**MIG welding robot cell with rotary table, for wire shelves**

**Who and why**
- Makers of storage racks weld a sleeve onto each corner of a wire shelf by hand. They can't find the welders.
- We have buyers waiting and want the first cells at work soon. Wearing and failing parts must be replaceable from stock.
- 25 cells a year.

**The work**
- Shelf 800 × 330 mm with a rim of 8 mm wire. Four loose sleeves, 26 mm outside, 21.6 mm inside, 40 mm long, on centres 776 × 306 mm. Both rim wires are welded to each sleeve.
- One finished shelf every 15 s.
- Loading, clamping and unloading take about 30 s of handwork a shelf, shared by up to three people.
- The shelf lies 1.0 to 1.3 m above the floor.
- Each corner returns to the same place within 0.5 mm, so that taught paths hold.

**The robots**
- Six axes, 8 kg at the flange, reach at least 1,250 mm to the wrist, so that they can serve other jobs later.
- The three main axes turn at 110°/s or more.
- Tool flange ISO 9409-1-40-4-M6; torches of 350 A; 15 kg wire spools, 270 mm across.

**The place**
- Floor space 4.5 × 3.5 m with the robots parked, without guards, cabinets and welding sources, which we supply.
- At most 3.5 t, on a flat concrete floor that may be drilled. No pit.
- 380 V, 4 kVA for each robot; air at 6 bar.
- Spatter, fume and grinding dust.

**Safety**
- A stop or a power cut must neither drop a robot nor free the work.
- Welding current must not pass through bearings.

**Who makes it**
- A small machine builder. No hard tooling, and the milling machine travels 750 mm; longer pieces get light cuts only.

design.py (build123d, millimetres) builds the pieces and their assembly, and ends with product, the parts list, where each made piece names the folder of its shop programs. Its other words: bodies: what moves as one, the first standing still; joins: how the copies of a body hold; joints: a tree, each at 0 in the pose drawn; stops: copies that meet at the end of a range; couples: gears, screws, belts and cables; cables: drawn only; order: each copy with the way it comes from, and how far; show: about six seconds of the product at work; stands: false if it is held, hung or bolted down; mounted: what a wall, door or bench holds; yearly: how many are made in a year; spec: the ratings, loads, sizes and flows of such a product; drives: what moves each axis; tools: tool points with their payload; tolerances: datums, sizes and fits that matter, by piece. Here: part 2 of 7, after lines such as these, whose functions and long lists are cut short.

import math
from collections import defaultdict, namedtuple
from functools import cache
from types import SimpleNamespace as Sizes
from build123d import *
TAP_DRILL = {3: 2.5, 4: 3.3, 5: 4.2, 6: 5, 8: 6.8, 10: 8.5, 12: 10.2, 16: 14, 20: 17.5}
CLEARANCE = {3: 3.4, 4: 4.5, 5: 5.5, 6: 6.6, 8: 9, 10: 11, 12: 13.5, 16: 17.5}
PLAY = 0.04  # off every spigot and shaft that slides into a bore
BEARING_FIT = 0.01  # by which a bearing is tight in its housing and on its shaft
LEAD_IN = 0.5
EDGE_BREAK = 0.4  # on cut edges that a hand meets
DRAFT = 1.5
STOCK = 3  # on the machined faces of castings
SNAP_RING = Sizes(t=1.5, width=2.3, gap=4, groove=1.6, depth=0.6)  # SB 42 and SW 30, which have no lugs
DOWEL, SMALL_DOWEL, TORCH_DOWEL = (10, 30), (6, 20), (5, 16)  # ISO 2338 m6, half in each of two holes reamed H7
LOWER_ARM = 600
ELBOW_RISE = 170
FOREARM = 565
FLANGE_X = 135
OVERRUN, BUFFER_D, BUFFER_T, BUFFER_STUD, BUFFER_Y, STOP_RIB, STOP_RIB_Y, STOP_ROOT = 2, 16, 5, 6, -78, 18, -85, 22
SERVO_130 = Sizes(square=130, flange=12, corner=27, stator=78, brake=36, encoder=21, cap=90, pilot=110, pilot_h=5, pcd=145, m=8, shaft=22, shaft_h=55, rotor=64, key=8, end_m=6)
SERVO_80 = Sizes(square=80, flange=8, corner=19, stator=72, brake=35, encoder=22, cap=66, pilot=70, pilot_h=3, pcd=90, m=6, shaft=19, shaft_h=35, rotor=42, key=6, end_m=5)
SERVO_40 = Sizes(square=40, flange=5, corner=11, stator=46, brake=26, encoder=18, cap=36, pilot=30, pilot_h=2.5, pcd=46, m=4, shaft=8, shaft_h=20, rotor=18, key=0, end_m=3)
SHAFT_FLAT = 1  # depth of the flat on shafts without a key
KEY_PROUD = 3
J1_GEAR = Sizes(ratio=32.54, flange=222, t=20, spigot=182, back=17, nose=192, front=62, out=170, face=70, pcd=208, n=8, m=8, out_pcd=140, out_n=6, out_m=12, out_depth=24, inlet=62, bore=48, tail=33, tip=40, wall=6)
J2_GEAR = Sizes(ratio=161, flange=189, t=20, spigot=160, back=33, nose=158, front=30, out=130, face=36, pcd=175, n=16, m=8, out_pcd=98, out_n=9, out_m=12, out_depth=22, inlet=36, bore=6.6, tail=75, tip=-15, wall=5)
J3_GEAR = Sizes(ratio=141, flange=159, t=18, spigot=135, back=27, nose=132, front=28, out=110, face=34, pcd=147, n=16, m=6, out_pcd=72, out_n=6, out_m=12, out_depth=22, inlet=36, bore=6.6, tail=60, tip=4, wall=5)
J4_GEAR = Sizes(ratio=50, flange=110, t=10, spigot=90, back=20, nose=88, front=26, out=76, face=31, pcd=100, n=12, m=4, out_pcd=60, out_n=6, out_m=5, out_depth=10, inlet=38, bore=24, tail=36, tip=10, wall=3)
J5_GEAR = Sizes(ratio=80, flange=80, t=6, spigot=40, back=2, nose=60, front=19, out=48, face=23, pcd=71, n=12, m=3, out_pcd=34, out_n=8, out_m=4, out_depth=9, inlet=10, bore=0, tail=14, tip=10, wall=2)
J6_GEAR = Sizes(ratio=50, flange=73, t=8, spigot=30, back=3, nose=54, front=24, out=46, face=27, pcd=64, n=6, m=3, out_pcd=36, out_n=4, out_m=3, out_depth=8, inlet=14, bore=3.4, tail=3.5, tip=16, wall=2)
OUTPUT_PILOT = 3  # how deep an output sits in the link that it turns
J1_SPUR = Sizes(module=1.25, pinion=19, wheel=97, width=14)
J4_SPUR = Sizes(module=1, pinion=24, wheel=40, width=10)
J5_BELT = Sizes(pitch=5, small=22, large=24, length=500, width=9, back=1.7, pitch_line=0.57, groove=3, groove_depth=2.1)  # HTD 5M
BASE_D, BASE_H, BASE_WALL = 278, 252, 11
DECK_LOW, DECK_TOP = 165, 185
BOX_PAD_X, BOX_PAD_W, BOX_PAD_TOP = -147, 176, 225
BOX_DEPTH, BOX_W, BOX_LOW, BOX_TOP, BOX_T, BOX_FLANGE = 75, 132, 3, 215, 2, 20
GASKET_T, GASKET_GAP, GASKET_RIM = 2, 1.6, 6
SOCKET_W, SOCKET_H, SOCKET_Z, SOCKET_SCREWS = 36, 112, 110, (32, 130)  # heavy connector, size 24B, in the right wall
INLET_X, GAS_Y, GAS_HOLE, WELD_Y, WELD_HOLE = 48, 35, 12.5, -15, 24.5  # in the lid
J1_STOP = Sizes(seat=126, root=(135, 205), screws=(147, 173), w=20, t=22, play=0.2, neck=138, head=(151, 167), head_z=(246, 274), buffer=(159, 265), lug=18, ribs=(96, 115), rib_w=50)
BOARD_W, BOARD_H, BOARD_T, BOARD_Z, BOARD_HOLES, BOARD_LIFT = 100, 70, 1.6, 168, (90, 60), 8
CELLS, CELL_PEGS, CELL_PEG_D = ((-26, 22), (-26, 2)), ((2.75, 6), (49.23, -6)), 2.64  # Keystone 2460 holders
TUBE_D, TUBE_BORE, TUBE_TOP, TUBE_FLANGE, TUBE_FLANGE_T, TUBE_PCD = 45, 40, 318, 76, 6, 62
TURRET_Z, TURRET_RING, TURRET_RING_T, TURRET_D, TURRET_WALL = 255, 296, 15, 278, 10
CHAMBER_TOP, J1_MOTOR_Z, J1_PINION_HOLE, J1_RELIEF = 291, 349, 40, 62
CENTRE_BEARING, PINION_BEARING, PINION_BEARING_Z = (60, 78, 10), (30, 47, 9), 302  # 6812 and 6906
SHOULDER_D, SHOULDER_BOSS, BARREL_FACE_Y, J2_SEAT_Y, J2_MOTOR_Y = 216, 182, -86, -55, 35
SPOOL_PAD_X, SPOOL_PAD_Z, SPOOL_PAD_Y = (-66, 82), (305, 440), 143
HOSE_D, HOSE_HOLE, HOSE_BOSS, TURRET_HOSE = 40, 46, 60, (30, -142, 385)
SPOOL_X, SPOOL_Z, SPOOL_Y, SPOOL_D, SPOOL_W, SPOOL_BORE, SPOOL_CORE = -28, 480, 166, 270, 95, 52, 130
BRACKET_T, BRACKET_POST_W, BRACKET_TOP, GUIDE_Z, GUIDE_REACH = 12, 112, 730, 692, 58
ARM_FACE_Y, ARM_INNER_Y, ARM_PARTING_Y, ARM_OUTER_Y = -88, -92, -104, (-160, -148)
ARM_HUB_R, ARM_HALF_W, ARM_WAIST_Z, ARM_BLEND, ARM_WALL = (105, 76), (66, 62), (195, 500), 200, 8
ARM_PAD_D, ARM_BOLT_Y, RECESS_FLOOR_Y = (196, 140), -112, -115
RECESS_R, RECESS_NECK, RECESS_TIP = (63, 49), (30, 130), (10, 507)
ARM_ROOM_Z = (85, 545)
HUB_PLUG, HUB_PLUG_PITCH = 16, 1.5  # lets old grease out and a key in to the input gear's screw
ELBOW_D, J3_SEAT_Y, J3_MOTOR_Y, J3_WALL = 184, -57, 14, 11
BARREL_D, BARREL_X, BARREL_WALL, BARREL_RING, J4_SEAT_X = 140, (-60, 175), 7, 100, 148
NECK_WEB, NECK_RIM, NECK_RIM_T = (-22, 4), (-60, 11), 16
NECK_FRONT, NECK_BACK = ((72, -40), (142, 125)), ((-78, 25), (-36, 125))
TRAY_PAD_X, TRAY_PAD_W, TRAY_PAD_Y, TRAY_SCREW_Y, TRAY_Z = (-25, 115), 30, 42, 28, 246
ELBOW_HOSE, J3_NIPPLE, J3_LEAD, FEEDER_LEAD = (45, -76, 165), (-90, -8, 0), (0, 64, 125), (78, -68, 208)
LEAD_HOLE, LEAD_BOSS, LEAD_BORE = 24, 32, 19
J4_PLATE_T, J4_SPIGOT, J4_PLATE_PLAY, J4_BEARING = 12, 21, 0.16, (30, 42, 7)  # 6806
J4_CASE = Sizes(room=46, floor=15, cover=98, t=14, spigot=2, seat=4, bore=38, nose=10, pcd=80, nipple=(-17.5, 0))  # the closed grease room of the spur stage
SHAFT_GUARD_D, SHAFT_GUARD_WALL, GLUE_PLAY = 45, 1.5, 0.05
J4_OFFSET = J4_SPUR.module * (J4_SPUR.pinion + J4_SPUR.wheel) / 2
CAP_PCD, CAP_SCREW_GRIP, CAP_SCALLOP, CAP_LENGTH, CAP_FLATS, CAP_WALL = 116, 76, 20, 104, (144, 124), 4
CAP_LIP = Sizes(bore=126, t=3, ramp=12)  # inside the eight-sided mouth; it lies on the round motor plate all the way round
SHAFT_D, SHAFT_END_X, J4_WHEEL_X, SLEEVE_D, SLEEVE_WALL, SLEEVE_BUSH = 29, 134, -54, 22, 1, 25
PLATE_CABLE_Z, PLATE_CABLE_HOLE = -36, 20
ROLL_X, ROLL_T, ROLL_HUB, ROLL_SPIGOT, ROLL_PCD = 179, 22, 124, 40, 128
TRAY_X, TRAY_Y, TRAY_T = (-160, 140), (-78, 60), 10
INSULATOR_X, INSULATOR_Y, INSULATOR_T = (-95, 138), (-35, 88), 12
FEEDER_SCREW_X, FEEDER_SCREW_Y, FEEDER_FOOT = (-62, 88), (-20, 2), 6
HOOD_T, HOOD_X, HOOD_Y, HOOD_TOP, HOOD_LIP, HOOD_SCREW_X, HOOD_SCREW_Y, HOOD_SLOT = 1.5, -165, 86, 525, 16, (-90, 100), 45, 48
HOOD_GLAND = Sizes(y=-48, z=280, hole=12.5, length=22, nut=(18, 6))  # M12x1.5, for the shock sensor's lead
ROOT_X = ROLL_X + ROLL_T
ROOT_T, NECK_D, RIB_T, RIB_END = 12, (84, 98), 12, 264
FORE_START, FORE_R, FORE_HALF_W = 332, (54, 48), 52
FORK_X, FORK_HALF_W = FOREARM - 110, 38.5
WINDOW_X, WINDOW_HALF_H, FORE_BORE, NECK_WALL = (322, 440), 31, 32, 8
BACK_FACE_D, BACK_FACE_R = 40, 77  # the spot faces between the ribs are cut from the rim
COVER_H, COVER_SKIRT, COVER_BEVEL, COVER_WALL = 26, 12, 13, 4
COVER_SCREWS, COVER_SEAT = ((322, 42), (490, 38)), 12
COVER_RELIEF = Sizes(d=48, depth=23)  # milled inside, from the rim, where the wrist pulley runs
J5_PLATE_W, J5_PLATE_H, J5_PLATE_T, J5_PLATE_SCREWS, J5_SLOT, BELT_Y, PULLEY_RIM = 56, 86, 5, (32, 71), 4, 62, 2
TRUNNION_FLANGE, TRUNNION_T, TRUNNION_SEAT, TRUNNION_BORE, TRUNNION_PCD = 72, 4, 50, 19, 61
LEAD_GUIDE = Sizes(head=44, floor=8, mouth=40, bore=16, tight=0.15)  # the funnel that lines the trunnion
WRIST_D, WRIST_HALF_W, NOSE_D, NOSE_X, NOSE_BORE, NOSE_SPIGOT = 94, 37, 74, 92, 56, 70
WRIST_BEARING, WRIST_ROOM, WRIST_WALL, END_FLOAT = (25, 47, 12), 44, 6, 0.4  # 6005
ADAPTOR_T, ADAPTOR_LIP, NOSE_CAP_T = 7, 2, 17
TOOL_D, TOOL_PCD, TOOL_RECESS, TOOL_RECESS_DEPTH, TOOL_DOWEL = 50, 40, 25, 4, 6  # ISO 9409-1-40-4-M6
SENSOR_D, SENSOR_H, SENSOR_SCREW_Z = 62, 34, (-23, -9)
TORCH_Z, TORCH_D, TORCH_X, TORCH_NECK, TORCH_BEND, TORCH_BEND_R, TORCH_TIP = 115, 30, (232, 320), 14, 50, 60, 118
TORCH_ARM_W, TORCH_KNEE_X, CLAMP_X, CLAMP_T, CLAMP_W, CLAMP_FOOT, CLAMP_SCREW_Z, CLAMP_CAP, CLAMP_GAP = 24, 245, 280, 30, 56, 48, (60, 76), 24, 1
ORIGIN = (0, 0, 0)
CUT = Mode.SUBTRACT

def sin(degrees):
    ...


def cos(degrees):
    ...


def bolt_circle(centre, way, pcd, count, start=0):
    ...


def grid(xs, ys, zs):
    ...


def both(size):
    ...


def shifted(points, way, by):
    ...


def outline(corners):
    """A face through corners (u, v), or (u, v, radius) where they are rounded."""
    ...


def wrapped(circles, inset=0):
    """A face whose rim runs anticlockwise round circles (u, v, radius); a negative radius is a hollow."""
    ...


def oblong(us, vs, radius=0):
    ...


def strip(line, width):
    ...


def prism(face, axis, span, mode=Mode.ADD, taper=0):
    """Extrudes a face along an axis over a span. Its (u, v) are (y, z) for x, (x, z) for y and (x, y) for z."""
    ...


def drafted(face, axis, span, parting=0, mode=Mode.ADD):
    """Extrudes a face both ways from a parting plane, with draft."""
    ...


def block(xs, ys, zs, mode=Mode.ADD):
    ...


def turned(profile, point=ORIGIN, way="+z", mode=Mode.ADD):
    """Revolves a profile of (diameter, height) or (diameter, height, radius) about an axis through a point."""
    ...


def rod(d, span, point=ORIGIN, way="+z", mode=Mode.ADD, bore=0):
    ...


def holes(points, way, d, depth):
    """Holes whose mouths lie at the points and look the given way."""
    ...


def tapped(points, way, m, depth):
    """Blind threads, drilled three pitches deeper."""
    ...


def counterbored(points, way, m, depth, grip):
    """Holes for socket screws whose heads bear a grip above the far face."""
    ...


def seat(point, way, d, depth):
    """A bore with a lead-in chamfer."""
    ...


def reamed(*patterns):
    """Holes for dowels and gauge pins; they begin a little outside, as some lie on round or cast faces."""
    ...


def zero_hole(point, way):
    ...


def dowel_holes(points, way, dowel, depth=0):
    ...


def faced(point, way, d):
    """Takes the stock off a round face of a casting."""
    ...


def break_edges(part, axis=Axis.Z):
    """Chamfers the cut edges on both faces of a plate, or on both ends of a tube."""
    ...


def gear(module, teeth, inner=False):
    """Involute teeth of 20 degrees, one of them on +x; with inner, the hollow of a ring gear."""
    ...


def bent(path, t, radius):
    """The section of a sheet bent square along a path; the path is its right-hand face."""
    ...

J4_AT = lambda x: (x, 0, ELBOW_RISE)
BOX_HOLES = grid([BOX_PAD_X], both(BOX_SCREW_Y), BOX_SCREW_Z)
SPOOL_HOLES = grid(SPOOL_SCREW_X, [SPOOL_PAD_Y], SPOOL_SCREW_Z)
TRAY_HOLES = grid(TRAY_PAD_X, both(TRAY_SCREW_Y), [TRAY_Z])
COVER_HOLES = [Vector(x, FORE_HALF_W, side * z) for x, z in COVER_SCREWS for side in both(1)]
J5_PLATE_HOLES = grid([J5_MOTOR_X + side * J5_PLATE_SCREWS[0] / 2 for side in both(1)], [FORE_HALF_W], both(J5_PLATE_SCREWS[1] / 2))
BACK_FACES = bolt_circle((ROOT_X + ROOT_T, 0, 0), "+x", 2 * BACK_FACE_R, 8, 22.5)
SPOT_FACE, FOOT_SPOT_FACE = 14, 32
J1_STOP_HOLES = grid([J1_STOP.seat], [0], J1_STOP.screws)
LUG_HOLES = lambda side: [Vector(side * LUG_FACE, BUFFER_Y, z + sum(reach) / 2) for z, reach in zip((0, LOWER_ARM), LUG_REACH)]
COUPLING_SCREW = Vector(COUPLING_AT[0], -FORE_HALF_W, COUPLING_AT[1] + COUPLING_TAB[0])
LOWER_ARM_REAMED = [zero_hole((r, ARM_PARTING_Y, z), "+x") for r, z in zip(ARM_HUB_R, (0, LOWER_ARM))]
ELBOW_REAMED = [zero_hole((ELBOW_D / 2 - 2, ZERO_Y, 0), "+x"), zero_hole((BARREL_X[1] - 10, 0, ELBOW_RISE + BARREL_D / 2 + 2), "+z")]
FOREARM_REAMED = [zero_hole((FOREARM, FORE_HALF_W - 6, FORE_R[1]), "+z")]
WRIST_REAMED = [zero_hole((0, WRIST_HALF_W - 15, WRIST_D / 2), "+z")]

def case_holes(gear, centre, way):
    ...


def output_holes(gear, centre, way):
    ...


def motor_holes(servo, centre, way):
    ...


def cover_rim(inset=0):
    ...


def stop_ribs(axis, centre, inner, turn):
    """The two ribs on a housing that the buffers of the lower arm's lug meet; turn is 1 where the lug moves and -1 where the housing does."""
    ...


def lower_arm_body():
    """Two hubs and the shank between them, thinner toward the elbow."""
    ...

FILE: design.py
def lower_arm_room(prints=0):
    """The harness's way up the shank, open at a tear-shaped recess in each hub."""
    neck, tip = RECESS_NECK, RECESS_TIP
    with BuildPart() as part:
        sections = []
        for z, half in zip(ARM_ROOM_Z, ARM_HALF_W):
            outer = ARM_OUTER_Y[0] + (ARM_OUTER_Y[1] - ARM_OUTER_Y[0]) * z / LOWER_ARM
            sections.append(Plane.XY.offset(z) * oblong(both(half - ARM_WALL - 1), (outer + ARM_WALL, ARM_INNER_Y - ARM_WALL), 8))
        loft(sections)
        for rim in (wrapped([(0, 0, RECESS_R[0]), (neck[0] - 12, neck[1] - 12, 12), (12 - neck[0], neck[1] - 12, 12)]), wrapped([(0, LOWER_ARM, RECESS_R[1]), (0, tip[1], tip[0])])):
            prism(rim, "y", (RECESS_FLOOR_Y, ARM_OUTER_Y[0] - 3))
            if prints:
                prism(rim, "y", (ARM_OUTER_Y[0] - 3, ARM_OUTER_Y[0] - 3 - prints), taper=5)
    return part.part


def make_lower_arm():
    with BuildPart() as part:
        add(lower_arm_body())
        add(lower_arm_room(), mode=CUT)
        for z, gear, pad, recess in zip((0, LOWER_ARM), (J2_GEAR, J3_GEAR), ARM_PAD_D, RECESS_R):
            faced((0, ARM_FACE_Y, z), "+y", pad + 4)
            seat((0, ARM_FACE_Y, z), "+y", gear.out, OUTPUT_PILOT)
            holes([(0, RECESS_FLOOR_Y, z)], "-y", 2 * recess - 4, ARM_BOLT_Y - RECESS_FLOOR_Y)
            holes(output_holes(gear, (0, ARM_BOLT_Y, z), "-y"), "-y", CLEARANCE[12], ARM_FACE_Y - ARM_BOLT_Y)
            holes([(0, ARM_BOLT_Y, z)], "-y", HUB_PLUG, ARM_FACE_Y - ARM_BOLT_Y)
        for side, way in ((1, "+x"), (-1, "-x")):
            tapped(shifted(LUG_HOLES(side), way, 0.5), way, 5, BUFFER_STUD + 3)
        reamed(*LOWER_ARM_REAMED)
    return part.part


def elbow_body():
    """The J3 housing and the J4 barrel, joined by a web between two rims. Parted at y = 0."""
    back, front = BARREL_X[0] - STOCK, BARREL_X[1] + STOCK
    with BuildPart() as part:
        turned([(0, BARREL_FACE_Y - STOCK), (ELBOW_D - 5, BARREL_FACE_Y - STOCK), (ELBOW_D, 0), (ELBOW_D - 1, J3_MOTOR_Y + STOCK), (0, J3_MOTOR_Y + STOCK)], way="+y")
        turned([(0, back), (BARREL_D, back), (BARREL_D, 120, 10), (BARREL_D + 4, 128, 10), (BARREL_D + 4, front), (0, front)], J4_AT(0), "+x")
        drafted(outline([*NECK_FRONT, *reversed(NECK_BACK)]), "y", NECK_WEB)
        drafted(oblong(both(52), (55, 135), 10), "y", (NECK_RIM[0] + 6, NECK_WEB[1]))
        for line in (NECK_FRONT, NECK_BACK):
            drafted(strip(line, NECK_RIM_T), "y", (NECK_RIM[0] + 12, NECK_RIM[1]))
        for x in TRAY_PAD_X:
            drafted(oblong((x - TRAY_PAD_W / 2, x + TRAY_PAD_W / 2), (ELBOW_RISE + 40, TRAY_Z + STOCK), 3), "y", both(TRAY_PAD_Y))
        turned([(0, -25), (HOSE_BOSS + 3, -25), (HOSE_BOSS, STOCK), (0, STOCK)], ELBOW_HOSE, "-y")
        for point, way in ((J3_LEAD, "+y"), (FEEDER_LEAD, "-y")):
            turned([(0, -34), (LEAD_BOSS + 2, -34), (LEAD_BOSS, STOCK), (0, STOCK)], point, way)
        stop_ribs(3, (0, 0), ELBOW_D / 2 - STOP_ROOT, -1)
    return part.part


def elbow_room():
    """The barrel's hollow, between the rings that carry the J4 motor plate and reducer."""
    inside, back, front = BARREL_D - 2 * BARREL_WALL, BARREL_X[0] + 22, J4_SEAT_X - J4_GEAR.back
    with BuildPart() as part:
        turned([(0, back), (inside, back, 8), (inside, front, 8), (0, front)], J4_AT(0), "+x")
    return part.part


def j3_room():
    """The grease chamber behind the J3 reducer, with bosses for the motor's screws."""
    low, high, inside = J3_SEAT_Y + J3_GEAR.back, J3_MOTOR_Y - J3_WALL, ELBOW_D - 2 * J3_WALL
    with BuildPart() as part:
        turned([(0, low), (inside, low, 6), (inside, high, 6), (0, high)], way="+y")
        for p in motor_holes(SERVO_130, ORIGIN, "+y"):
            prism(strip(((p.X, p.Z), (2 * p.X, 2 * p.Z)), 22), "y", (low, high), CUT)
    return part.part


J3_FACE_D = ELBOW_D - 1 - 2 * EDGE_BREAK  # what the broken rim leaves of the motor's face


def make_elbow():
    back, front = BARREL_X
    with BuildPart() as part:
        add(elbow_body())
        add([elbow_room(), j3_room()], mode=CUT)
        # J3
        faced((0, BARREL_FACE_Y, 0), "-y", ELBOW_D)
        seat((0, BARREL_FACE_Y, 0), "-y", J3_GEAR.flange + 3, J3_SEAT_Y - BARREL_FACE_Y)
        seat((0, J3_SEAT_Y, 0), "-y", J3_GEAR.spigot, J3_GEAR.back + 1)
        tapped(case_holes(J3_GEAR, (0, J3_SEAT_Y, 0), "-y"), "-y", 6, 14)
        faced((0, J3_MOTOR_Y, 0), "+y", ELBOW_D + 2)
        turned([(J3_FACE_D, 0), (J3_FACE_D + 4, 0), (J3_FACE_D + 4, -2)], (0, J3_MOTOR_Y, 0), "+y", CUT)
        seat((0, J3_MOTOR_Y, 0), "+y", SERVO_130.pilot, J3_WALL)
        tapped(motor_holes(SERVO_130, (0, J3_MOTOR_Y, 0), "+y"), "+y", 8, 15)
        # J4
        faced(J4_AT(front), "+x", BARREL_D + 10)
        seat(J4_AT(front), "+x", J4_GEAR.flange + 2, front - J4_SEAT_X)
        seat(J4_AT(J4_SEAT_X), "+x", J4_GEAR.spigot, J4_GEAR.back)
        tapped(case_holes(J4_GEAR, J4_AT(J4_SEAT_X), "+x"), "+x", 4, 12)
        faced(J4_AT(back), "-x", BARREL_D + 10)
        seat(J4_AT(back), "-x", BARREL_RING, 22)
        tapped(bolt_circle(J4_AT(back), "-x", CAP_PCD, 4, 45), "-x", 6, 14)
        tapped(bolt_circle(J4_AT(back), "-x", CAP_PCD, 2), "-x", 4, 10)
        # feeder tray, hose, leads and grease nipple
        block((back, front), both(TRAY_PAD_Y), (TRAY_Z, TRAY_Z + STOCK), CUT)
        tapped(TRAY_HOLES, "+z", 6, 12)
        faced(ELBOW_HOSE, "-y", HOSE_BOSS + 4)
        holes([ELBOW_HOSE], "-y", HOSE_HOLE, 24)
        for point, way in ((J3_LEAD, "+y"), (FEEDER_LEAD, "-y")):
            faced(point, way, LEAD_BOSS + 3)
            holes([point], way, LEAD_HOLE, 40)
        holes(shifted([J3_NIPPLE], "-x", 4), "-x", SPOT_FACE, 4)
        holes([J3_NIPPLE], "-x", TAP_DRILL[6], 14)
        holes([J3_NIPPLE], "-x", 6, 7.5)
        reamed(*ELBOW_REAMED)
    return part.part


def octagon(flats, radius):
    return outline([(flats / 2 / cos(22.5) * cos(22.5 + 45 * k), flats / 2 / cos(22.5) * sin(22.5 + 45 * k), radius) for k in range(8)])


CAP_TAPER = math.degrees(math.atan((CAP_FLATS[0] - CAP_FLATS[1]) / 2 / CAP_LENGTH))


def rear_cap_body():
    """An eight-sided tapered cup over the J4 motor, its mouth at z = 0."""
    with BuildPart() as part:
        prism(octagon(CAP_FLATS[0], 22), "z", (-STOCK, CAP_LENGTH), taper=CAP_TAPER)
        fillet(part.faces().sort_by(Axis.Z)[-1].edges(), 7)
    return part.part


def rear_cap_room(prints=0):
    """It leaves four pillars for the screws, and the lip that takes the sealant."""
    lip_root = CAP_LIP.bore + 2 * CAP_LIP.ramp
    with BuildPart() as part:
        prism(octagon(CAP_FLATS[0] - 2 * CAP_WALL - 1, 18), "z", (-STOCK, CAP_LENGTH - CAP_WALL - 1), taper=CAP_TAPER - 0.5)
        fillet(part.faces().sort_by(Axis.Z)[-1].edges(), 3)
        for angle in range(45, 360, 90):
            prism(wrapped([(r * cos(angle), r * sin(angle), 14) for r in (CAP_PCD / 2, CAP_PCD)]), "z", (CAP_LENGTH, -STOCK), CUT, DRAFT)
        turned([(CAP_LIP.bore, -STOCK), (lip_root, -STOCK), (lip_root, CAP_LIP.t + CAP_LIP.ramp), (CAP_LIP.bore, CAP_LIP.t)], mode=CUT)
        if prints:
            prism(outline([(p.X, p.Y) for p in bolt_circle(ORIGIN, "+z", CAP_PCD, 4)]), "z", (-STOCK, -STOCK - prints), taper=5)
    return part.part


def make_rear_cap():
    with BuildPart() as part:
        add(rear_cap_body())
        add(rear_cap_room(), mode=CUT)
        faced(ORIGIN, "-z", 2 * CAP_FLATS[0])
        holes(bolt_circle((0, 0, CAP_LENGTH), "+z", CAP_PCD, 4, 45), "+z", CLEARANCE[6], CAP_LENGTH)
        holes(bolt_circle((0, 0, CAP_LENGTH), "+z", CAP_PCD, 4, 45), "+z", CAP_SCALLOP, CAP_LENGTH - CAP_SCREW_GRIP)
    return part.part


def forearm_body():
    """Ribbed flange, neck and fork, with stock on both sides. Parted at z = 0."""
    face, side = ROOT_X + ROOT_T, FORE_HALF_W + STOCK
    rib = [(face - 2, 0), (face - 2, BARREL_D / 2 - 2), (face + 14, BARREL_D / 2 - 2, 8), (RIB_END, NECK_D[0] / 2), (RIB_END, 0)]
    with BuildPart() as part:
        drafted(oblong((FORE_START - 2 * FORE_R[0], FOREARM + 2 * FORE_R[1]), both(side + 1)), "z", both(FORE_R[0] + 1))
        prism(cover_rim(), "y", both(side + 2), Mode.INTERSECT)
        for end in both(FORE_R[0]):
            prism(oblong((FORK_X, FOREARM + 2 * FORE_R[1]), both(FORK_HALF_W), 12), "z", (0, end), CUT, -DRAFT)
        turned([(0, ROOT_X - STOCK), (BARREL_D, ROOT_X - STOCK), (BARREL_D, face + 1, 2), (NECK_D[0], face + 4, 8), (NECK_D[1], FORE_START), (0, FORE_START)], way="+x")
        prism(outline([*rib[1:4], *[(c[0], -c[1], *c[2:]) for c in reversed(rib[1:4])]]), "z", both(RIB_T / 2))
        for end in both(BARREL_D / 2):
            prism(oblong((face - 4, RIB_END + 6), both(RIB_T / 2 + 2)), "z", (0, end), taper=DRAFT)
        turned([(BARREL_D - 4, face + 2), (BARREL_D - 4, face + 14, 8), (NECK_D[1] - 5, RIB_END), (NECK_D[1] - 5, RIB_END + 10), (2 * BARREL_D, RIB_END + 10), (2 * BARREL_D, face + 2)], way="+x", mode=CUT)
    return part.part


def forearm_room(prints=0):
    """The hollow neck, and the window that takes the J5 motor."""
    with BuildPart() as part:
        prism(oblong(WINDOW_X, both(WINDOW_HALF_H), 10), "y", both(FORE_HALF_W + STOCK + 1 + prints))
        start, inside = ROOT_X + ROOT_T + 6, NECK_D[0] - 2 * NECK_WALL
        turned([(0, ROOT_X - 2 * STOCK - prints), (FORE_BORE, ROOT_X - 2 * STOCK - prints), (FORE_BORE, start), (inside, start, 10), (inside + 8, WINDOW_X[0] - 22, 10), (2 * WINDOW_HALF_H - 12, WINDOW_X[0] + 4), (0, WINDOW_X[0] + 4)], way="+x")
    return part.part


def make_forearm():
    with BuildPart() as part:
        add(forearm_body())
        add(forearm_room(), mode=CUT)
        faced((ROOT_X, 0, 0), "-x", BARREL_D + 10)
        seat((ROOT_X, 0, 0), "-x", ROLL_SPIGOT, OUTPUT_PILOT + 1)
        holes(bolt_circle((ROOT_X, 0, 0), "-x", ROLL_PCD, 8, 22.5), "-x", CLEARANCE[6], ROOT_T)
        holes(BACK_FACES, "-x", BACK_FACE_D, 6)
        for side, way, bore in ((1, "+y", J5_GEAR.nose), (-1, "-y", TRUNNION_SEAT)):
            prism(cover_rim(-1), "y", (side * FORE_HALF_W, side * (FORE_HALF_W + 2 * STOCK)), CUT)
            seat((FOREARM, side * FORE_HALF_W, 0), way, bore, FORE_HALF_W - FORK_HALF_W)
            tapped([(p.X, side * p.Y, p.Z) for p in COVER_HOLES], way, 4, 9)
        tapped(case_holes(J5_GEAR, (FOREARM, FORE_HALF_W, 0), "+y"), "+y", 3, 8)
        tapped(bolt_circle((FOREARM, -FORE_HALF_W, 0), "-y", TRUNNION_PCD, 4, 45), "-y", 4, 9)
        tapped(J5_PLATE_HOLES, "+y", 4, 9)
        tapped([COUPLING_SCREW], "-y", 4, 7.5)
        reamed(*FOREARM_REAMED)
    return part.part


def fork_cover_body():
    """A bevelled tray, its rim at z = 0; x as on the forearm."""
    with BuildPart() as part:
        levels = ((-STOCK, 0), (COVER_SKIRT, 0.5), (COVER_H, COVER_BEVEL))
        loft([Plane.XY.offset(z) * cover_rim(inset) for z, inset in levels], ruled=True)
    return part.part


def fork_cover_room(prints=0):
    """It leaves four bosses for the screws."""
    with BuildPart() as part:
        levels = ((-STOCK, COVER_WALL), (COVER_SKIRT - 1, COVER_WALL + 0.5), (COVER_H - COVER_WALL, COVER_BEVEL + 2))
        loft([Plane.XY.offset(z) * cover_rim(inset) for z, inset in levels], ruled=True)
        for x, z in COVER_SCREWS:
            for side in both(1):
                prism(wrapped([(x, side * z, 8), (x, side * (z + 20), 8)]), "z", (COVER_H, -STOCK), CUT, 2)
        if prints:
            prism(cover_rim(26), "z", (-STOCK, -STOCK - prints), taper=5)
    return part.part


def make_fork_cover():
    with BuildPart() as part:
        add(fork_cover_body())
        add(fork_cover_room(), mode=CUT)
        prism(cover_rim(-1), "z", (0, -STOCK), CUT)
        holes([(FOREARM, 0, 0)], "-z", COVER_RELIEF.d, COVER_RELIEF.depth)
        counterbored([(p.X, p.Z, COVER_H) for p in COVER_HOLES], "+z", 4, COVER_H, COVER_SEAT)
    return part.part


def wrist_body():
    """A barrel between the cheeks, and the nose that holds the J6 motor. Parted at z = 0."""
    side = WRIST_HALF_W + STOCK
    with BuildPart() as part:
        turned([(0, -side), (WRIST_D - 6, -side), (WRIST_D, -side + 9, 6), (WRIST_D, side - 9, 6), (WRIST_D - 6, side), (0, side)], way="+y")
        rod(NOSE_D - 1, (0, NOSE_X + STOCK), way="+x")
    return part.part


def make_wrist():
    left, right = (0, WRIST_HALF_W, 0), (0, -WRIST_HALF_W, 0)
    with BuildPart() as part:
        add(wrist_body())
        faced(left, "+y", WRIST_D + 4)
        faced(right, "-y", WRIST_D + 4)
        faced((NOSE_X, 0, 0), "+x", NOSE_D + 4)
        rod(NOSE_D + 4, (NOSE_X - ADAPTOR_LIP, NOSE_X), way="+x", mode=CUT, bore=NOSE_SPIGOT - PLAY)
        seat((NOSE_X, 0, 0), "+x", NOSE_BORE, NOSE_X)
        tapped(case_holes(J6_GEAR, (NOSE_X, 0, 0), "+x"), "+x", 3, 10)
        seat(right, "-y", WRIST_BEARING[1] - BEARING_FIT, WRIST_BEARING[2])
        holes([right], "-y", WRIST_ROOM, 2 * WRIST_HALF_W - 2 - WRIST_WALL)
        seat(left, "+y", J5_GEAR.out, 2)
        holes(output_holes(J5_GEAR, left, "+y"), "+y", CLEARANCE[4], WRIST_HALF_W)
        reamed(*WRIST_REAMED)
    return part.part


# ---------------------------------------------------------------- the arm's turned, milled and sheet pieces
BOX_X, BOX_FACE = BOX_PAD_X - BOX_DEPTH, BOX_PAD_X - GASKET_GAP
BOARD_SCREWS = grid([BOX_X], both(BOARD_HOLES[0] / 2), [BOARD_Z + side * BOARD_HOLES[1] / 2 for side in both(1)])
SOCKET_AT = Vector(BOX_X + BOX_DEPTH / 2, -BOX_W / 2, SOCKET_Z)
SOCKET_HOLES = [SOCKET_AT + p for p in grid(both(SOCKET_SCREWS[0] / 2), [0], both(SOCKET_SCREWS[1] / 2))]
GAS_INLET, WELD_INLET = grid([BOX_X + INLET_X], (GAS_Y, WELD_Y), [BOX_TOP])
FEEDER_Z = TRAY_Z + TRAY_T + INSULATOR_T
FEEDER_HOLES = grid(FEEDER_SCREW_X, FEEDER_SCREW_Y, [FEEDER_Z])
HOOD_HOLES = grid(HOOD_SCREW_X, [TRAY_Y[0]], [TRAY_Z + TRAY_T / 2]), grid([TRAY_X[1]], both(HOOD_SCREW_Y), [TRAY_Z + TRAY_T / 2])
GLAND_AT = Vector(TRAY_X[1] + HOOD_T, HOOD_GLAND.y, HOOD_GLAND.z)

J4_PLATE_X = BARREL_X[0] - J4_PLATE_T
J4_COVER_X = BARREL_X[0] + J4_SPIGOT
J4_BEARING_X = J4_COVER_X + J4_CASE.seat
SHAFT_GUARD_X = J4_COVER_X + J4_CASE.t, J4_SEAT_X - J4_GEAR.back - 1
SENSOR_X = FLANGE_X + SENSOR_H
TOOL_X = NOSE_X + ADAPTOR_T + J6_GEAR.face
CLAMP_SCREW_Y = (TORCH_D + CLAMP_W) / 4
SET_SCREW_M = 4

# Profiles of turned pieces: (diameter, height), from the bore's lower end outward
TUBE_H = TUBE_TOP - DECK_LOW
CABLE_TUBE = [(TUBE_BORE + 2, -TUBE_FLANGE_T), (TUBE_FLANGE, -TUBE_FLANGE_T), (TUBE_FLANGE, 0), (TUBE_D - PLAY, 0), (TUBE_D - PLAY, TUBE_H - 3), (TUBE_D - 2, TUBE_H), (TUBE_BORE + 2, TUBE_H), (TUBE_BORE, TUBE_H - 1), (TUBE_BORE, 1 - TUBE_FLANGE_T)]
# the J1 pinion, from below: teeth, a neck for the hob, the journal of its own bearing, and the keyed socket for the motor's shaft
J1_PINION_Z, J1_SOCKET_D, J1_PINION_H, J1_END_SCREW_GRIP = TURRET_Z + J1_GEAR.tail - J1_SPUR.width, 35, 69, 25
J1_SOCKET_FLOOR, J1_JOURNAL_Z = J1_MOTOR_Z - SERVO_80.shaft_h - J1_PINION_Z, PINION_BEARING_Z - J1_PINION_Z
J1_TIP_D, J1_NECK_D, J1_JOURNAL, J1_SHOULDER_Z = J1_SPUR.module * (J1_SPUR.pinion + 2), 20, PINION_BEARING[0] + BEARING_FIT, J1_JOURNAL_Z + PINION_BEARING[2]
J1_PINION = [(0, 0), (J1_TIP_D, 0), (J1_TIP_D, J1_SPUR.width + 1), (J1_NECK_D, J1_SPUR.width + 1), (J1_NECK_D, J1_JOURNAL_Z), (PINION_BEARING[0] - 1, J1_JOURNAL_Z), (J1_JOURNAL, J1_JOURNAL_Z + LEAD_IN), (J1_JOURNAL, J1_SHOULDER_Z), (J1_SOCKET_D, J1_SHOULDER_Z), (J1_SOCKET_D, J1_PINION_H),
             (SERVO_80.shaft + 1, J1_PINION_H), (SERVO_80.shaft, J1_PINION_H - LEAD_IN), (SERVO_80.shaft, J1_SOCKET_FLOOR), (0, J1_SOCKET_FLOOR)]
J1_KEYWAY_TO, J1_KEYWAY_Z = SERVO_80.shaft / 2 + KEY_PROUD + 0.3, (J1_SOCKET_FLOOR + 2.5, J1_PINION_H)
J4_TIP_D, J4_HUB = [J4_SPUR.module * (teeth + 2) for teeth in (J4_SPUR.pinion, J4_SPUR.wheel)], (20, 12)
J4_PINION_H = J4_HUB[1] + J4_SPUR.width + 2
J4_PINION = [(SERVO_40.shaft, 0), (J4_HUB[0] - 1, 0), (J4_HUB[0], LEAD_IN), (J4_HUB[0], J4_HUB[1]), (J4_TIP_D[0], J4_HUB[1]), (J4_TIP_D[0], J4_PINION_H), (SERVO_40.shaft, J4_PINION_H)]
SHAFT_L, J4_JOURNAL_Z, SHAFT_FLAT_L = SHAFT_END_X - J4_WHEEL_X, J4_BEARING_X - J4_WHEEL_X, 24
J4_JOURNAL, J4_BEARING_SEAT, TRUNNION_JOURNAL = J4_BEARING[0] + BEARING_FIT, J4_BEARING[1] - BEARING_FIT, WRIST_BEARING[0] + BEARING_FIT
J4_GROOVES, J4_GROOVE_Z = (J4_BEARING[0] - 2 * SNAP_RING.depth, J4_BEARING[1] + 2 * SNAP_RING.depth), J4_JOURNAL_Z + J4_BEARING[2]


def ring_groove(rim, floor, start, end):
    """The part of a profile that takes a snap ring."""
    return [(rim, start), (floor, start), (floor, end), (rim, end)]


J4_SHAFT = [(J4_GEAR.bore, 0), (J4_TIP_D[1], 0), (J4_TIP_D[1], J4_SPUR.width), (J4_BEARING[0] + 3, J4_SPUR.width), (J4_BEARING[0] + 3, J4_JOURNAL_Z), (J4_JOURNAL, J4_JOURNAL_Z),
            *ring_groove(J4_JOURNAL, J4_GROOVES[0], J4_GROOVE_Z, J4_GROOVE_Z + SNAP_RING.groove), (J4_JOURNAL, J4_GROOVE_Z + 4), (SHAFT_D - PLAY, J4_GROOVE_Z + 6), (SHAFT_D - PLAY, SHAFT_L - LEAD_IN), (SHAFT_D - 1, SHAFT_L), (J4_GEAR.bore, SHAFT_L)]
J4_PLATE_H = J4_PLATE_T + J4_SPIGOT
J4_PLATE = [(SLEEVE_BUSH + 1, 0), (BARREL_D - 6, 0), (BARREL_D - 4, 1), (BARREL_D - 4, J4_PLATE_T), (BARREL_RING - J4_PLATE_PLAY, J4_PLATE_T), (BARREL_RING - J4_PLATE_PLAY, J4_PLATE_H - LEAD_IN), (BARREL_RING - 1, J4_PLATE_H),
            (J4_CASE.room + 1, J4_PLATE_H), (J4_CASE.room, J4_PLATE_H - LEAD_IN), (J4_CASE.room, J4_CASE.floor), (SLEEVE_BUSH, J4_CASE.floor), (SLEEVE_BUSH, LEAD_IN)]
J4_COVER_H, GUARD_SEAT = J4_CASE.t + J4_CASE.nose, SHAFT_GUARD_D - 2 * SHAFT_GUARD_WALL - GLUE_PLAY
J4_COVER = [(J4_BEARING[1] + 1, -J4_CASE.spigot), (J4_CASE.room - PLAY, -J4_CASE.spigot), (J4_CASE.room - PLAY, 0), (J4_CASE.cover, 0), (J4_CASE.cover, J4_CASE.t), (GUARD_SEAT, J4_CASE.t), (GUARD_SEAT, J4_COVER_H - LEAD_IN), (GUARD_SEAT - 1, J4_COVER_H),
            (J4_CASE.bore, J4_COVER_H), (J4_CASE.bore, J4_CASE.seat + J4_BEARING[2]), (J4_BEARING_SEAT, J4_CASE.seat + J4_BEARING[2]),
            *ring_groove(J4_BEARING_SEAT, J4_GROOVES[1], J4_CASE.seat, J4_CASE.seat - SNAP_RING.groove), (J4_BEARING_SEAT, LEAD_IN - J4_CASE.spigot)]
SLEEVE_FIT = SLEEVE_D + GLUE_PLAY
ROLL_FLANGE = [(SLEEVE_FIT, 0), (J4_GEAR.out, 0), (J4_GEAR.out, LEAD_IN - OUTPUT_PILOT), (J4_GEAR.out + 1, -OUTPUT_PILOT), (ROLL_HUB - 1, -OUTPUT_PILOT), (ROLL_HUB, LEAD_IN - OUTPUT_PILOT), (ROLL_HUB, 0), (BARREL_D + 4, 0), (BARREL_D + 4, ROLL_T - 2), (BARREL_D, ROLL_T), (ROLL_SPIGOT - PLAY, ROLL_T), (ROLL_SPIGOT - PLAY, ROLL_T + OUTPUT_PILOT - LEAD_IN), (ROLL_SPIGOT - 1, ROLL_T + OUTPUT_PILOT), (SLEEVE_FIT, ROLL_T + OUTPUT_PILOT)]
CHEEK_T = FORE_HALF_W - WRIST_HALF_W
TRUNNION_H = CHEEK_T + WRIST_BEARING[2]
TRUNNION = [(LEAD_GUIDE.head + 0.5, -TRUNNION_T), (TRUNNION_FLANGE, -TRUNNION_T), (TRUNNION_FLANGE, 0), (TRUNNION_SEAT - PLAY, 0), (TRUNNION_SEAT - PLAY, CHEEK_T - 3), (TRUNNION_SEAT - 2, CHEEK_T - 2), (WRIST_BEARING[0] + 6, CHEEK_T - 2), (WRIST_BEARING[0] + 6, CHEEK_T - END_FLOAT), (TRUNNION_JOURNAL, CHEEK_T - END_FLOAT), (TRUNNION_JOURNAL, TRUNNION_H - LEAD_IN), (WRIST_BEARING[0] - 1, TRUNNION_H), (TRUNNION_BORE, TRUNNION_H),
            (TRUNNION_BORE, LEAD_GUIDE.floor + LEAD_IN), (TRUNNION_BORE + 1, LEAD_GUIDE.floor), (LEAD_GUIDE.head + 0.5, LEAD_GUIDE.floor)]
GUIDE_STEM = TRUNNION_BORE + LEAD_GUIDE.tight
FUNNEL = [(LEAD_GUIDE.mouth, -TRUNNION_T), (LEAD_GUIDE.head, -TRUNNION_T), (LEAD_GUIDE.head, LEAD_GUIDE.floor), (GUIDE_STEM, LEAD_GUIDE.floor), (GUIDE_STEM, TRUNNION_H - 1), (TRUNNION_BORE - 1, TRUNNION_H),
          (LEAD_GUIDE.bore, TRUNNION_H), (LEAD_GUIDE.bore, LEAD_GUIDE.floor)]
ADAPTOR = [(SERVO_40.pilot, 0), (NOSE_SPIGOT, 0), (NOSE_SPIGOT, LEAD_IN - ADAPTOR_LIP), (NOSE_SPIGOT + 0.6, 0.2 - ADAPTOR_LIP), (NOSE_D, 0.2 - ADAPTOR_LIP), (NOSE_D, ADAPTOR_T), (SERVO_40.pilot + 1, ADAPTOR_T), (SERVO_40.pilot, ADAPTOR_T - LEAD_IN)]
NOSE_CAP = [(J6_GEAR.nose + 1, 0), (NOSE_D, 0), (NOSE_D, NOSE_CAP_T - 1), (NOSE_D - 2, NOSE_CAP_T), (J6_GEAR.nose, NOSE_CAP_T), (J6_GEAR.nose, LEAD_IN)]
TOOL_T, TOOL_SPIGOT = FLANGE_X - TOOL_X, J6_GEAR.inlet + 1
TOOL_FLANGE = [(0, -2), (TOOL_SPIGOT - 1, -2), (TOOL_SPIGOT - PLAY, LEAD_IN - 2), (TOOL_SPIGOT - PLAY, 0), (TOOL_D, 0), (TOOL_D, TOOL_T - LEAD_IN), (TOOL_D - 1, TOOL_T), (TOOL_RECESS + 1, TOOL_T), (TOOL_RECESS, TOOL_T - LEAD_IN), (TOOL_RECESS, TOOL_T - TOOL_RECESS_DEPTH), (0, TOOL_T - TOOL_RECESS_DEPTH)]
ROLL_FLANGE_REAMED = [zero_hole((0, BARREL_D / 2 + 2, ROLL_T / 2), "+y")]
NOSE_CAP_REAMED = [zero_hole((-NOSE_D / 2, 0, NOSE_CAP_T / 2), "-x")]
TOOL_FLANGE_REAMED = [zero_hole((-TOOL_D / 2, 0, TOOL_T / 2), "-x")]
TORCH_KEY = Vector(CLAMP_X + CLAMP_T / 2, 0, TORCH_Z - TORCH_D / 2)
TORCH_CLAMP_REAMED = [dowel_holes([TORCH_KEY], "+z", TORCH_DOWEL, TORCH_DOWEL[1] / 2)]


def make_cable_tube():
    with BuildPart() as part:
        turned(CABLE_TUBE)
        holes(bolt_circle(ORIGIN, "+z", TUBE_PCD, 3), "+z", CLEARANCE[5], TUBE_FLANGE_T)
    return part.part


def cut_teeth(module, teeth, span):
    prism(Face(Wire.make_circle(module * (teeth / 2 + 2)), [gear(module, teeth).outer_wire()]), "z", span, CUT)


def make_j1_pinion():
    with BuildPart() as part:
        turned(J1_PINION)
        cut_teeth(J1_SPUR.module, J1_SPUR.pinion, (0, J1_SPUR.width + 1))
        block((0, J1_KEYWAY_TO), both(SERVO_80.key / 2), J1_KEYWAY_Z, CUT)
        counterbored([ORIGIN], "-z", SERVO_80.end_m, J1_SOCKET_FLOOR, J1_END_SCREW_GRIP)
    return part.part


def make_j4_pinion():
    with BuildPart() as part:
        turned(J4_PINION)
        cut_teeth(J4_SPUR.module, J4_SPUR.pinion, (J4_HUB[1], J4_PINION_H))
        holes([(J4_HUB[0] / 2, 0, J4_HUB[1] / 2)], "+x", SET_SCREW_M, J4_HUB[0] / 2)
    return part.part


def make_j4_shaft():
    with BuildPart() as part:
        turned(J4_SHAFT)
        cut_teeth(J4_SPUR.module, J4_SPUR.wheel, (0, J4_SPUR.width))
        block((SHAFT_D / 2 - SHAFT_FLAT, SHAFT_D), both(SHAFT_D), (SHAFT_L - SHAFT_FLAT_L, SHAFT_L), CUT)
    return part.part


def make_j4_motor_plate():
    """Carries the motor and the cable sleeve's bush, and holds the spur stage in its spigot."""
    motor = (0, J4_OFFSET, 0)
    with BuildPart() as part:
        turned(J4_PLATE)
        seat(motor, "-z", SERVO_40.pilot, J4_PLATE_H)
        tapped(motor_holes(SERVO_40, motor, "-z"), "-z", 4, 6.5)
        holes([(0, PLATE_CABLE_Z, 0)], "-z", PLATE_CABLE_HOLE, J4_PLATE_H)
        holes([J4_CASE.nipple], "-z", 6, J4_CASE.floor)
        tapped(bolt_circle((0, 0, J4_PLATE_H), "+z", J4_CASE.pcd, 4, 45), "+z", 4, 13)
        holes(bolt_circle(ORIGIN, "-z", CAP_PCD, 4, 45), "-z", CLEARANCE[6], J4_PLATE_T)
        counterbored(bolt_circle(ORIGIN, "-z", CAP_PCD, 2), "-z", 4, J4_PLATE_T, 7.5)
    return part.part


def make_j4_gear_cover():
    """Shuts the grease room, and carries the shaft's guard and, between a shoulder and a snap ring, its sealed bearing."""
    with BuildPart() as part:
        turned(J4_COVER)
        holes(bolt_circle(ORIGIN, "-z", J4_CASE.pcd, 4, 45), "-z", CLEARANCE[4], J4_CASE.t)
        holes([(0, PLATE_CABLE_Z, 0)], "-z", PLATE_CABLE_HOLE, J4_CASE.t)
    return part.part


def make_shaft_guard():
    """Keeps the leads in the barrel off the J4 shaft."""
    with BuildPart() as part:
        rod(SHAFT_GUARD_D, (0, SHAFT_GUARD_X[1] - SHAFT_GUARD_X[0]), bore=SHAFT_GUARD_D - 2 * SHAFT_GUARD_WALL)
    return part.part


def make_cable_sleeve():
    """Turns with the forearm, held at both ends; a plug passes it beside one lead."""
    with BuildPart() as part:
        rod(SLEEVE_D, (0, ROOT_X - J4_PLATE_X), bore=SLEEVE_D - 2 * SLEEVE_WALL)
    return part.part


def make_roll_flange():
    with BuildPart() as part:
        turned(ROLL_FLANGE)
        counterbored(output_holes(J4_GEAR, (0, 0, ROLL_T), "+z"), "+z", 5, ROLL_T, 16)
        tapped(bolt_circle((0, 0, ROLL_T), "+z", ROLL_PCD, 8, 22.5), "+z", 6, 14.5)
        reamed(*ROLL_FLANGE_REAMED)
    return part.part


def make_trunnion():
    with BuildPart() as part:
        turned(TRUNNION)
        holes(bolt_circle(ORIGIN, "+z", TRUNNION_PCD, 4, 45), "+z", CLEARANCE[4], TRUNNION_T)
    return part.part


def make_lead_guide():
    """J6's leads sweep round in it as J5 turns, and never touch steel."""
    with BuildPart() as part:
        turned(FUNNEL)
    return part.part


def make_j5_motor_plate():
    """Its slots let the motor slide to tension the belt."""
    with BuildPart() as part:
        with BuildSketch():
            RectangleRounded(J5_PLATE_W, J5_PLATE_H, 4)
            Circle(SERVO_40.pilot / 2 + 0.1, mode=CUT)
            with GridLocations(*J5_PLATE_SCREWS, 2, 2):
                SlotCenterToCenter(J5_SLOT, 5, mode=CUT)
        extrude(amount=J5_PLATE_T)
        holes(motor_holes(SERVO_40, ORIGIN, "-z"), "-z", 4, J5_PLATE_T)
    return part.part


def pulley_d(teeth):
    return round(teeth * J5_BELT.pitch / math.pi - 2 * J5_BELT.pitch_line, 1)


def pulley_profile(teeth, bore):
    d = pulley_d(teeth)
    return [(bore, -PULLEY_RIM), (d + 4, -PULLEY_RIM), (d + 4, 0), (d, 0), (d, J5_BELT.width), (bore, J5_BELT.width)]


def pulley(teeth, bore):
    """A timing pulley with one rim; its set screw sits in a groove."""
    d, groove = pulley_d(teeth), J5_BELT.groove
    with BuildPart() as part:
        turned(pulley_profile(teeth, bore))
        with BuildSketch():
            with PolarLocations(d / 2 - J5_BELT.groove_depth + groove, teeth):
                SlotCenterToCenter(groove, groove)
        extrude(amount=J5_BELT.width, mode=CUT)
        holes([(d / 2, 0, J5_BELT.width / 2)], "+x", SET_SCREW_M, d / 2)
    return part.part


def make_motor_pulley():
    return pulley(J5_BELT.small, SERVO_40.shaft)


def make_wrist_pulley():
    return pulley(J5_BELT.large, J5_GEAR.inlet)


def make_j6_adaptor():
    with BuildPart() as part:
        turned(ADAPTOR)
        holes(case_holes(J6_GEAR, ORIGIN, "-z"), "-z", CLEARANCE[3], ADAPTOR_T)
        holes(motor_holes(SERVO_40, ORIGIN, "-z"), "-z", 4, ADAPTOR_T)
    return part.part


def make_nose_cap():
    with BuildPart() as part:
        turned(NOSE_CAP)
        counterbored(case_holes(J6_GEAR, (0, 0, NOSE_CAP_T), "+z"), "+z", 3, NOSE_CAP_T, NOSE_CAP_T - 4)
        reamed(*NOSE_CAP_REAMED)
    return part.part


def make_tool_flange():
    """ISO 9409-1-40-4-M6."""
    face = (0, 0, TOOL_T)
    with BuildPart() as part:
        turned(TOOL_FLANGE)
        counterbored(output_holes(J6_GEAR, face, "+z"), "+z", 3, TOOL_T, 5.5)
        holes(bolt_circle(face, "+z", TOOL_PCD, 4, 45), "+z", 6, TOOL_T)
        holes(bolt_circle(face, "+z", TOOL_PCD, 1), "+z", TOOL_DOWEL, TOOL_T)
        reamed(*TOOL_FLANGE_REAMED)
    return part.part


def make_torch_arm():
    """From the shock sensor out to the torch clamp; in the wrist's frame."""
    foot, low, high = SENSOR_X + 12, CLAMP_SCREW_Z[0] - 8, CLAMP_SCREW_Z[1] + 8
    with BuildPart() as part:
        prism(outline([(SENSOR_X, -30), (foot, -30, 3), (foot, 2, 6), (TORCH_KNEE_X + 8, low, 12), (CLAMP_X, low), (CLAMP_X, high), (TORCH_KNEE_X, high, 20), (SENSOR_X, 28)]), "y", both(TORCH_ARM_W / 2))
        holes(grid([foot], [0], SENSOR_SCREW_Z), "+x", CLEARANCE[6], 12)
        tapped(grid([CLAMP_X], [0], CLAMP_SCREW_Z), "+x", 6, 14)
    return part.part


def make_torch_clamp():
    """The torch's shoulder lies against it, and a dowel in its seat keys the torch."""
    top, waist, half = TORCH_Z - CLAMP_GAP / 2, TORCH_ARM_W / 2, CLAMP_W / 2
    side = [(waist, CLAMP_FOOT, 4), (waist, top - 30, 8), (half, top - 20, 4), (half, top)]
    with BuildPart() as part:
        prism(outline(side + [(-c[0], *c[1:]) for c in reversed(side)]), "x", (CLAMP_X, CLAMP_X + CLAMP_T))
        rod(TORCH_D, (CLAMP_X, CLAMP_X + CLAMP_T), (0, 0, TORCH_Z), "+x", CUT)
        counterbored(grid([CLAMP_X + CLAMP_T], [0], CLAMP_SCREW_Z), "+x", 6, CLAMP_T, 23)
        tapped(grid([CLAMP_X + CLAMP_T / 2], both(CLAMP_SCREW_Y), [top]), "+z", 5, 12)
        reamed(*TORCH_CLAMP_REAMED)
    return part.part


def make_clamp_cap():
    low, half = TORCH_Z + CLAMP_GAP / 2, CLAMP_W / 2
    with BuildPart() as part:
        prism(outline([(half, low), (half, TORCH_Z + CLAMP_CAP, 2), (-half, TORCH_Z + CLAMP_CAP, 2), (-half, low)]), "x", (CLAMP_X, CLAMP_X + CLAMP_T))
        rod(TORCH_D, (CLAMP_X, CLAMP_X + CLAMP_T), (0, 0, TORCH_Z), "+x", CUT)
        counterbored(grid([CLAMP_X + CLAMP_T / 2], both(CLAMP_SCREW_Y), [TORCH_Z + CLAMP_CAP]), "+z", 5, TORCH_Z + CLAMP_CAP - low, 14)
    return part.part


def make_j1_stop():
    """In the base's frame. Its head stands outside the turret's ring, in the way of the lug, and the slot's walls take the blow.

    It holds the drive's peak, 6 kN, at 240 MPa. At 13 kN its neck bends, and takes the 170 J of an arm at full speed in 13 mm; it is then renewed
    """
    (inner, outer), (chin, top), (low, high), seat, neck, t = J1_STOP.head, J1_STOP.head_z, J1_STOP.root, J1_STOP.seat, J1_STOP.neck, J1_STOP.t
    front = [(seat + t, low, 2), (seat + t, high - 20, 5), (neck + t, high - 8, 5), (neck + t, chin - 10, 5), (outer, chin, 3), (outer, top, 3)]
    back = [(inner, top, 3), (inner, BASE_H, 3), (neck, chin - 6, 5), (neck, high, 5), (seat, high - 7), (seat, low)]
    with BuildPart() as part:
        prism(outline(front + back), "y", both(J1_STOP.w / 2))
        holes(J1_STOP_HOLES, "-x", CLEARANCE[10], t)
        holes([(J1_STOP.buffer[0], J1_STOP.w / 2, J1_STOP.buffer[1])], "+y", 5, J1_STOP.w)
    return part.part


def make_connector_box():
    """A channel with a flange left and right, welded tight to its lid and floor; in the base's frame."""
    half, back = BOX_W / 2, BOX_X
    with BuildPart() as part:
        prism(bent([(BOX_FACE, half + BOX_FLANGE), (BOX_FACE, half - BOX_T), (back + BOX_T, half - BOX_T), (back + BOX_T, BOX_T - half), (BOX_FACE, BOX_T - half), (BOX_FACE, -half - BOX_FLANGE)][::-1], BOX_T, BOX_T), "z", (BOX_LOW + BOX_T, BOX_TOP - BOX_T))
        holes(shifted(BOX_HOLES, "-x", GASKET_GAP), "+x", CLEARANCE[5], BOX_T)
        prism(Pos(SOCKET_AT.X, SOCKET_Z) * oblong(both(SOCKET_W / 2), both(SOCKET_H / 2), 2), "y", (-half, BOX_T - half), CUT)
        holes(SOCKET_HOLES, "-y", CLEARANCE[4], BOX_T)
        holes(BOARD_SCREWS, "-x", 4.2, BOX_T)
    return part.part


def box_end():
    half = BOX_W / 2
    return outline([(BOX_FACE, -half - 2), (BOX_FACE, half + 2), (BOX_FACE - 4, half), (BOX_X, half, 2 * BOX_T), (BOX_X, -half, 2 * BOX_T), (BOX_FACE - 4, -half)])


def make_box_lid():
    with BuildPart() as part:
        prism(box_end(), "z", (BOX_TOP - BOX_T, BOX_TOP))
        holes([GAS_INLET], "+z", GAS_HOLE, BOX_T)
        holes([WELD_INLET], "+z", WELD_HOLE, BOX_T)
    return part.part


def make_box_floor():
    with BuildPart() as part:
        prism(box_end(), "z", (BOX_LOW, BOX_LOW + BOX_T))
    return part.part


def make_box_gasket():
    """Drawn free; the screws squeeze it by a fifth."""
    span = (BOX_PAD_X - GASKET_T, BOX_PAD_X)
    with BuildPart() as part:
        prism(oblong(both(BOX_W / 2 + BOX_FLANGE), (BOX_LOW - 2, BOX_TOP + 2), 3), "x", span)
        prism(oblong(both(BOX_W / 2 - BOX_T), (BOX_LOW + GASKET_RIM, BOX_TOP - GASKET_RIM), 3), "x", span, CUT)
        holes(BOX_HOLES, "+x", CLEARANCE[5], GASKET_T)
    return part.part


def make_battery_board():
    with BuildPart() as part:
        with BuildSketch():
            RectangleRounded(BOARD_W, BOARD_H, 3)
            with GridLocations(*BOARD_HOLES, 2, 2):
                Circle(1.6, mode=CUT)
            with Locations(*CELLS), Locations(*CELL_PEGS):
                Circle(CELL_PEG_D / 2, mode=CUT)
        extrude(amount=BOARD_T)
    return part.part


def make_spool_bracket():
    """Drawn as seen from the turret: x forward, y up."""
    back, post, front = SPOOL_X - BRACKET_POST_W / 2, SPOOL_X + BRACKET_POST_W / 2, SPOOL_PAD_X[1]
    low, shoulder = SPOOL_PAD_Z[0] + 10, SPOOL_PAD_Z[1] - 10
    with BuildPart() as part:
        prism(outline([(back, low, 3), (front, low, 3), (front, shoulder, 3), (post, shoulder, 8), (post, BRACKET_TOP, 3), (back, BRACKET_TOP, 3)]), "z", (0, BRACKET_T))
        break_edges(part)
        holes([(p.X, p.Z, 0) for p in SPOOL_HOLES], "-z", CLEARANCE[8], BRACKET_T)
        holes(grid([SPOOL_X], (SPOOL_Z, GUIDE_Z), [0]), "-z", 12, BRACKET_T)
    return part.part


def make_feeder_tray():
    top = TRAY_Z + TRAY_T
    with BuildPart() as part:
        prism(oblong(TRAY_X, TRAY_Y, 3), "z", (TRAY_Z, top))
        counterbored(shifted(TRAY_HOLES, "+z", TRAY_T), "+z", 6, TRAY_T, 3.5)
        holes(shifted(FEEDER_HOLES, "-z", INSULATOR_T), "+z", 6, TRAY_T)
        tapped(HOOD_HOLES[0], "-y", 4, 8)
        tapped(HOOD_HOLES[1], "+x", 4, 8)
    return part.part


def make_insulator():
    """With the bushes round its screws, it keeps the feeder, which is live with the welding current, off the arm."""
    with BuildPart() as part:
        prism(oblong(INSULATOR_X, INSULATOR_Y, 3), "z", (FEEDER_Z - INSULATOR_T, FEEDER_Z))
        holes(FEEDER_HOLES, "+z", CLEARANCE[6], INSULATOR_T)
    return part.part
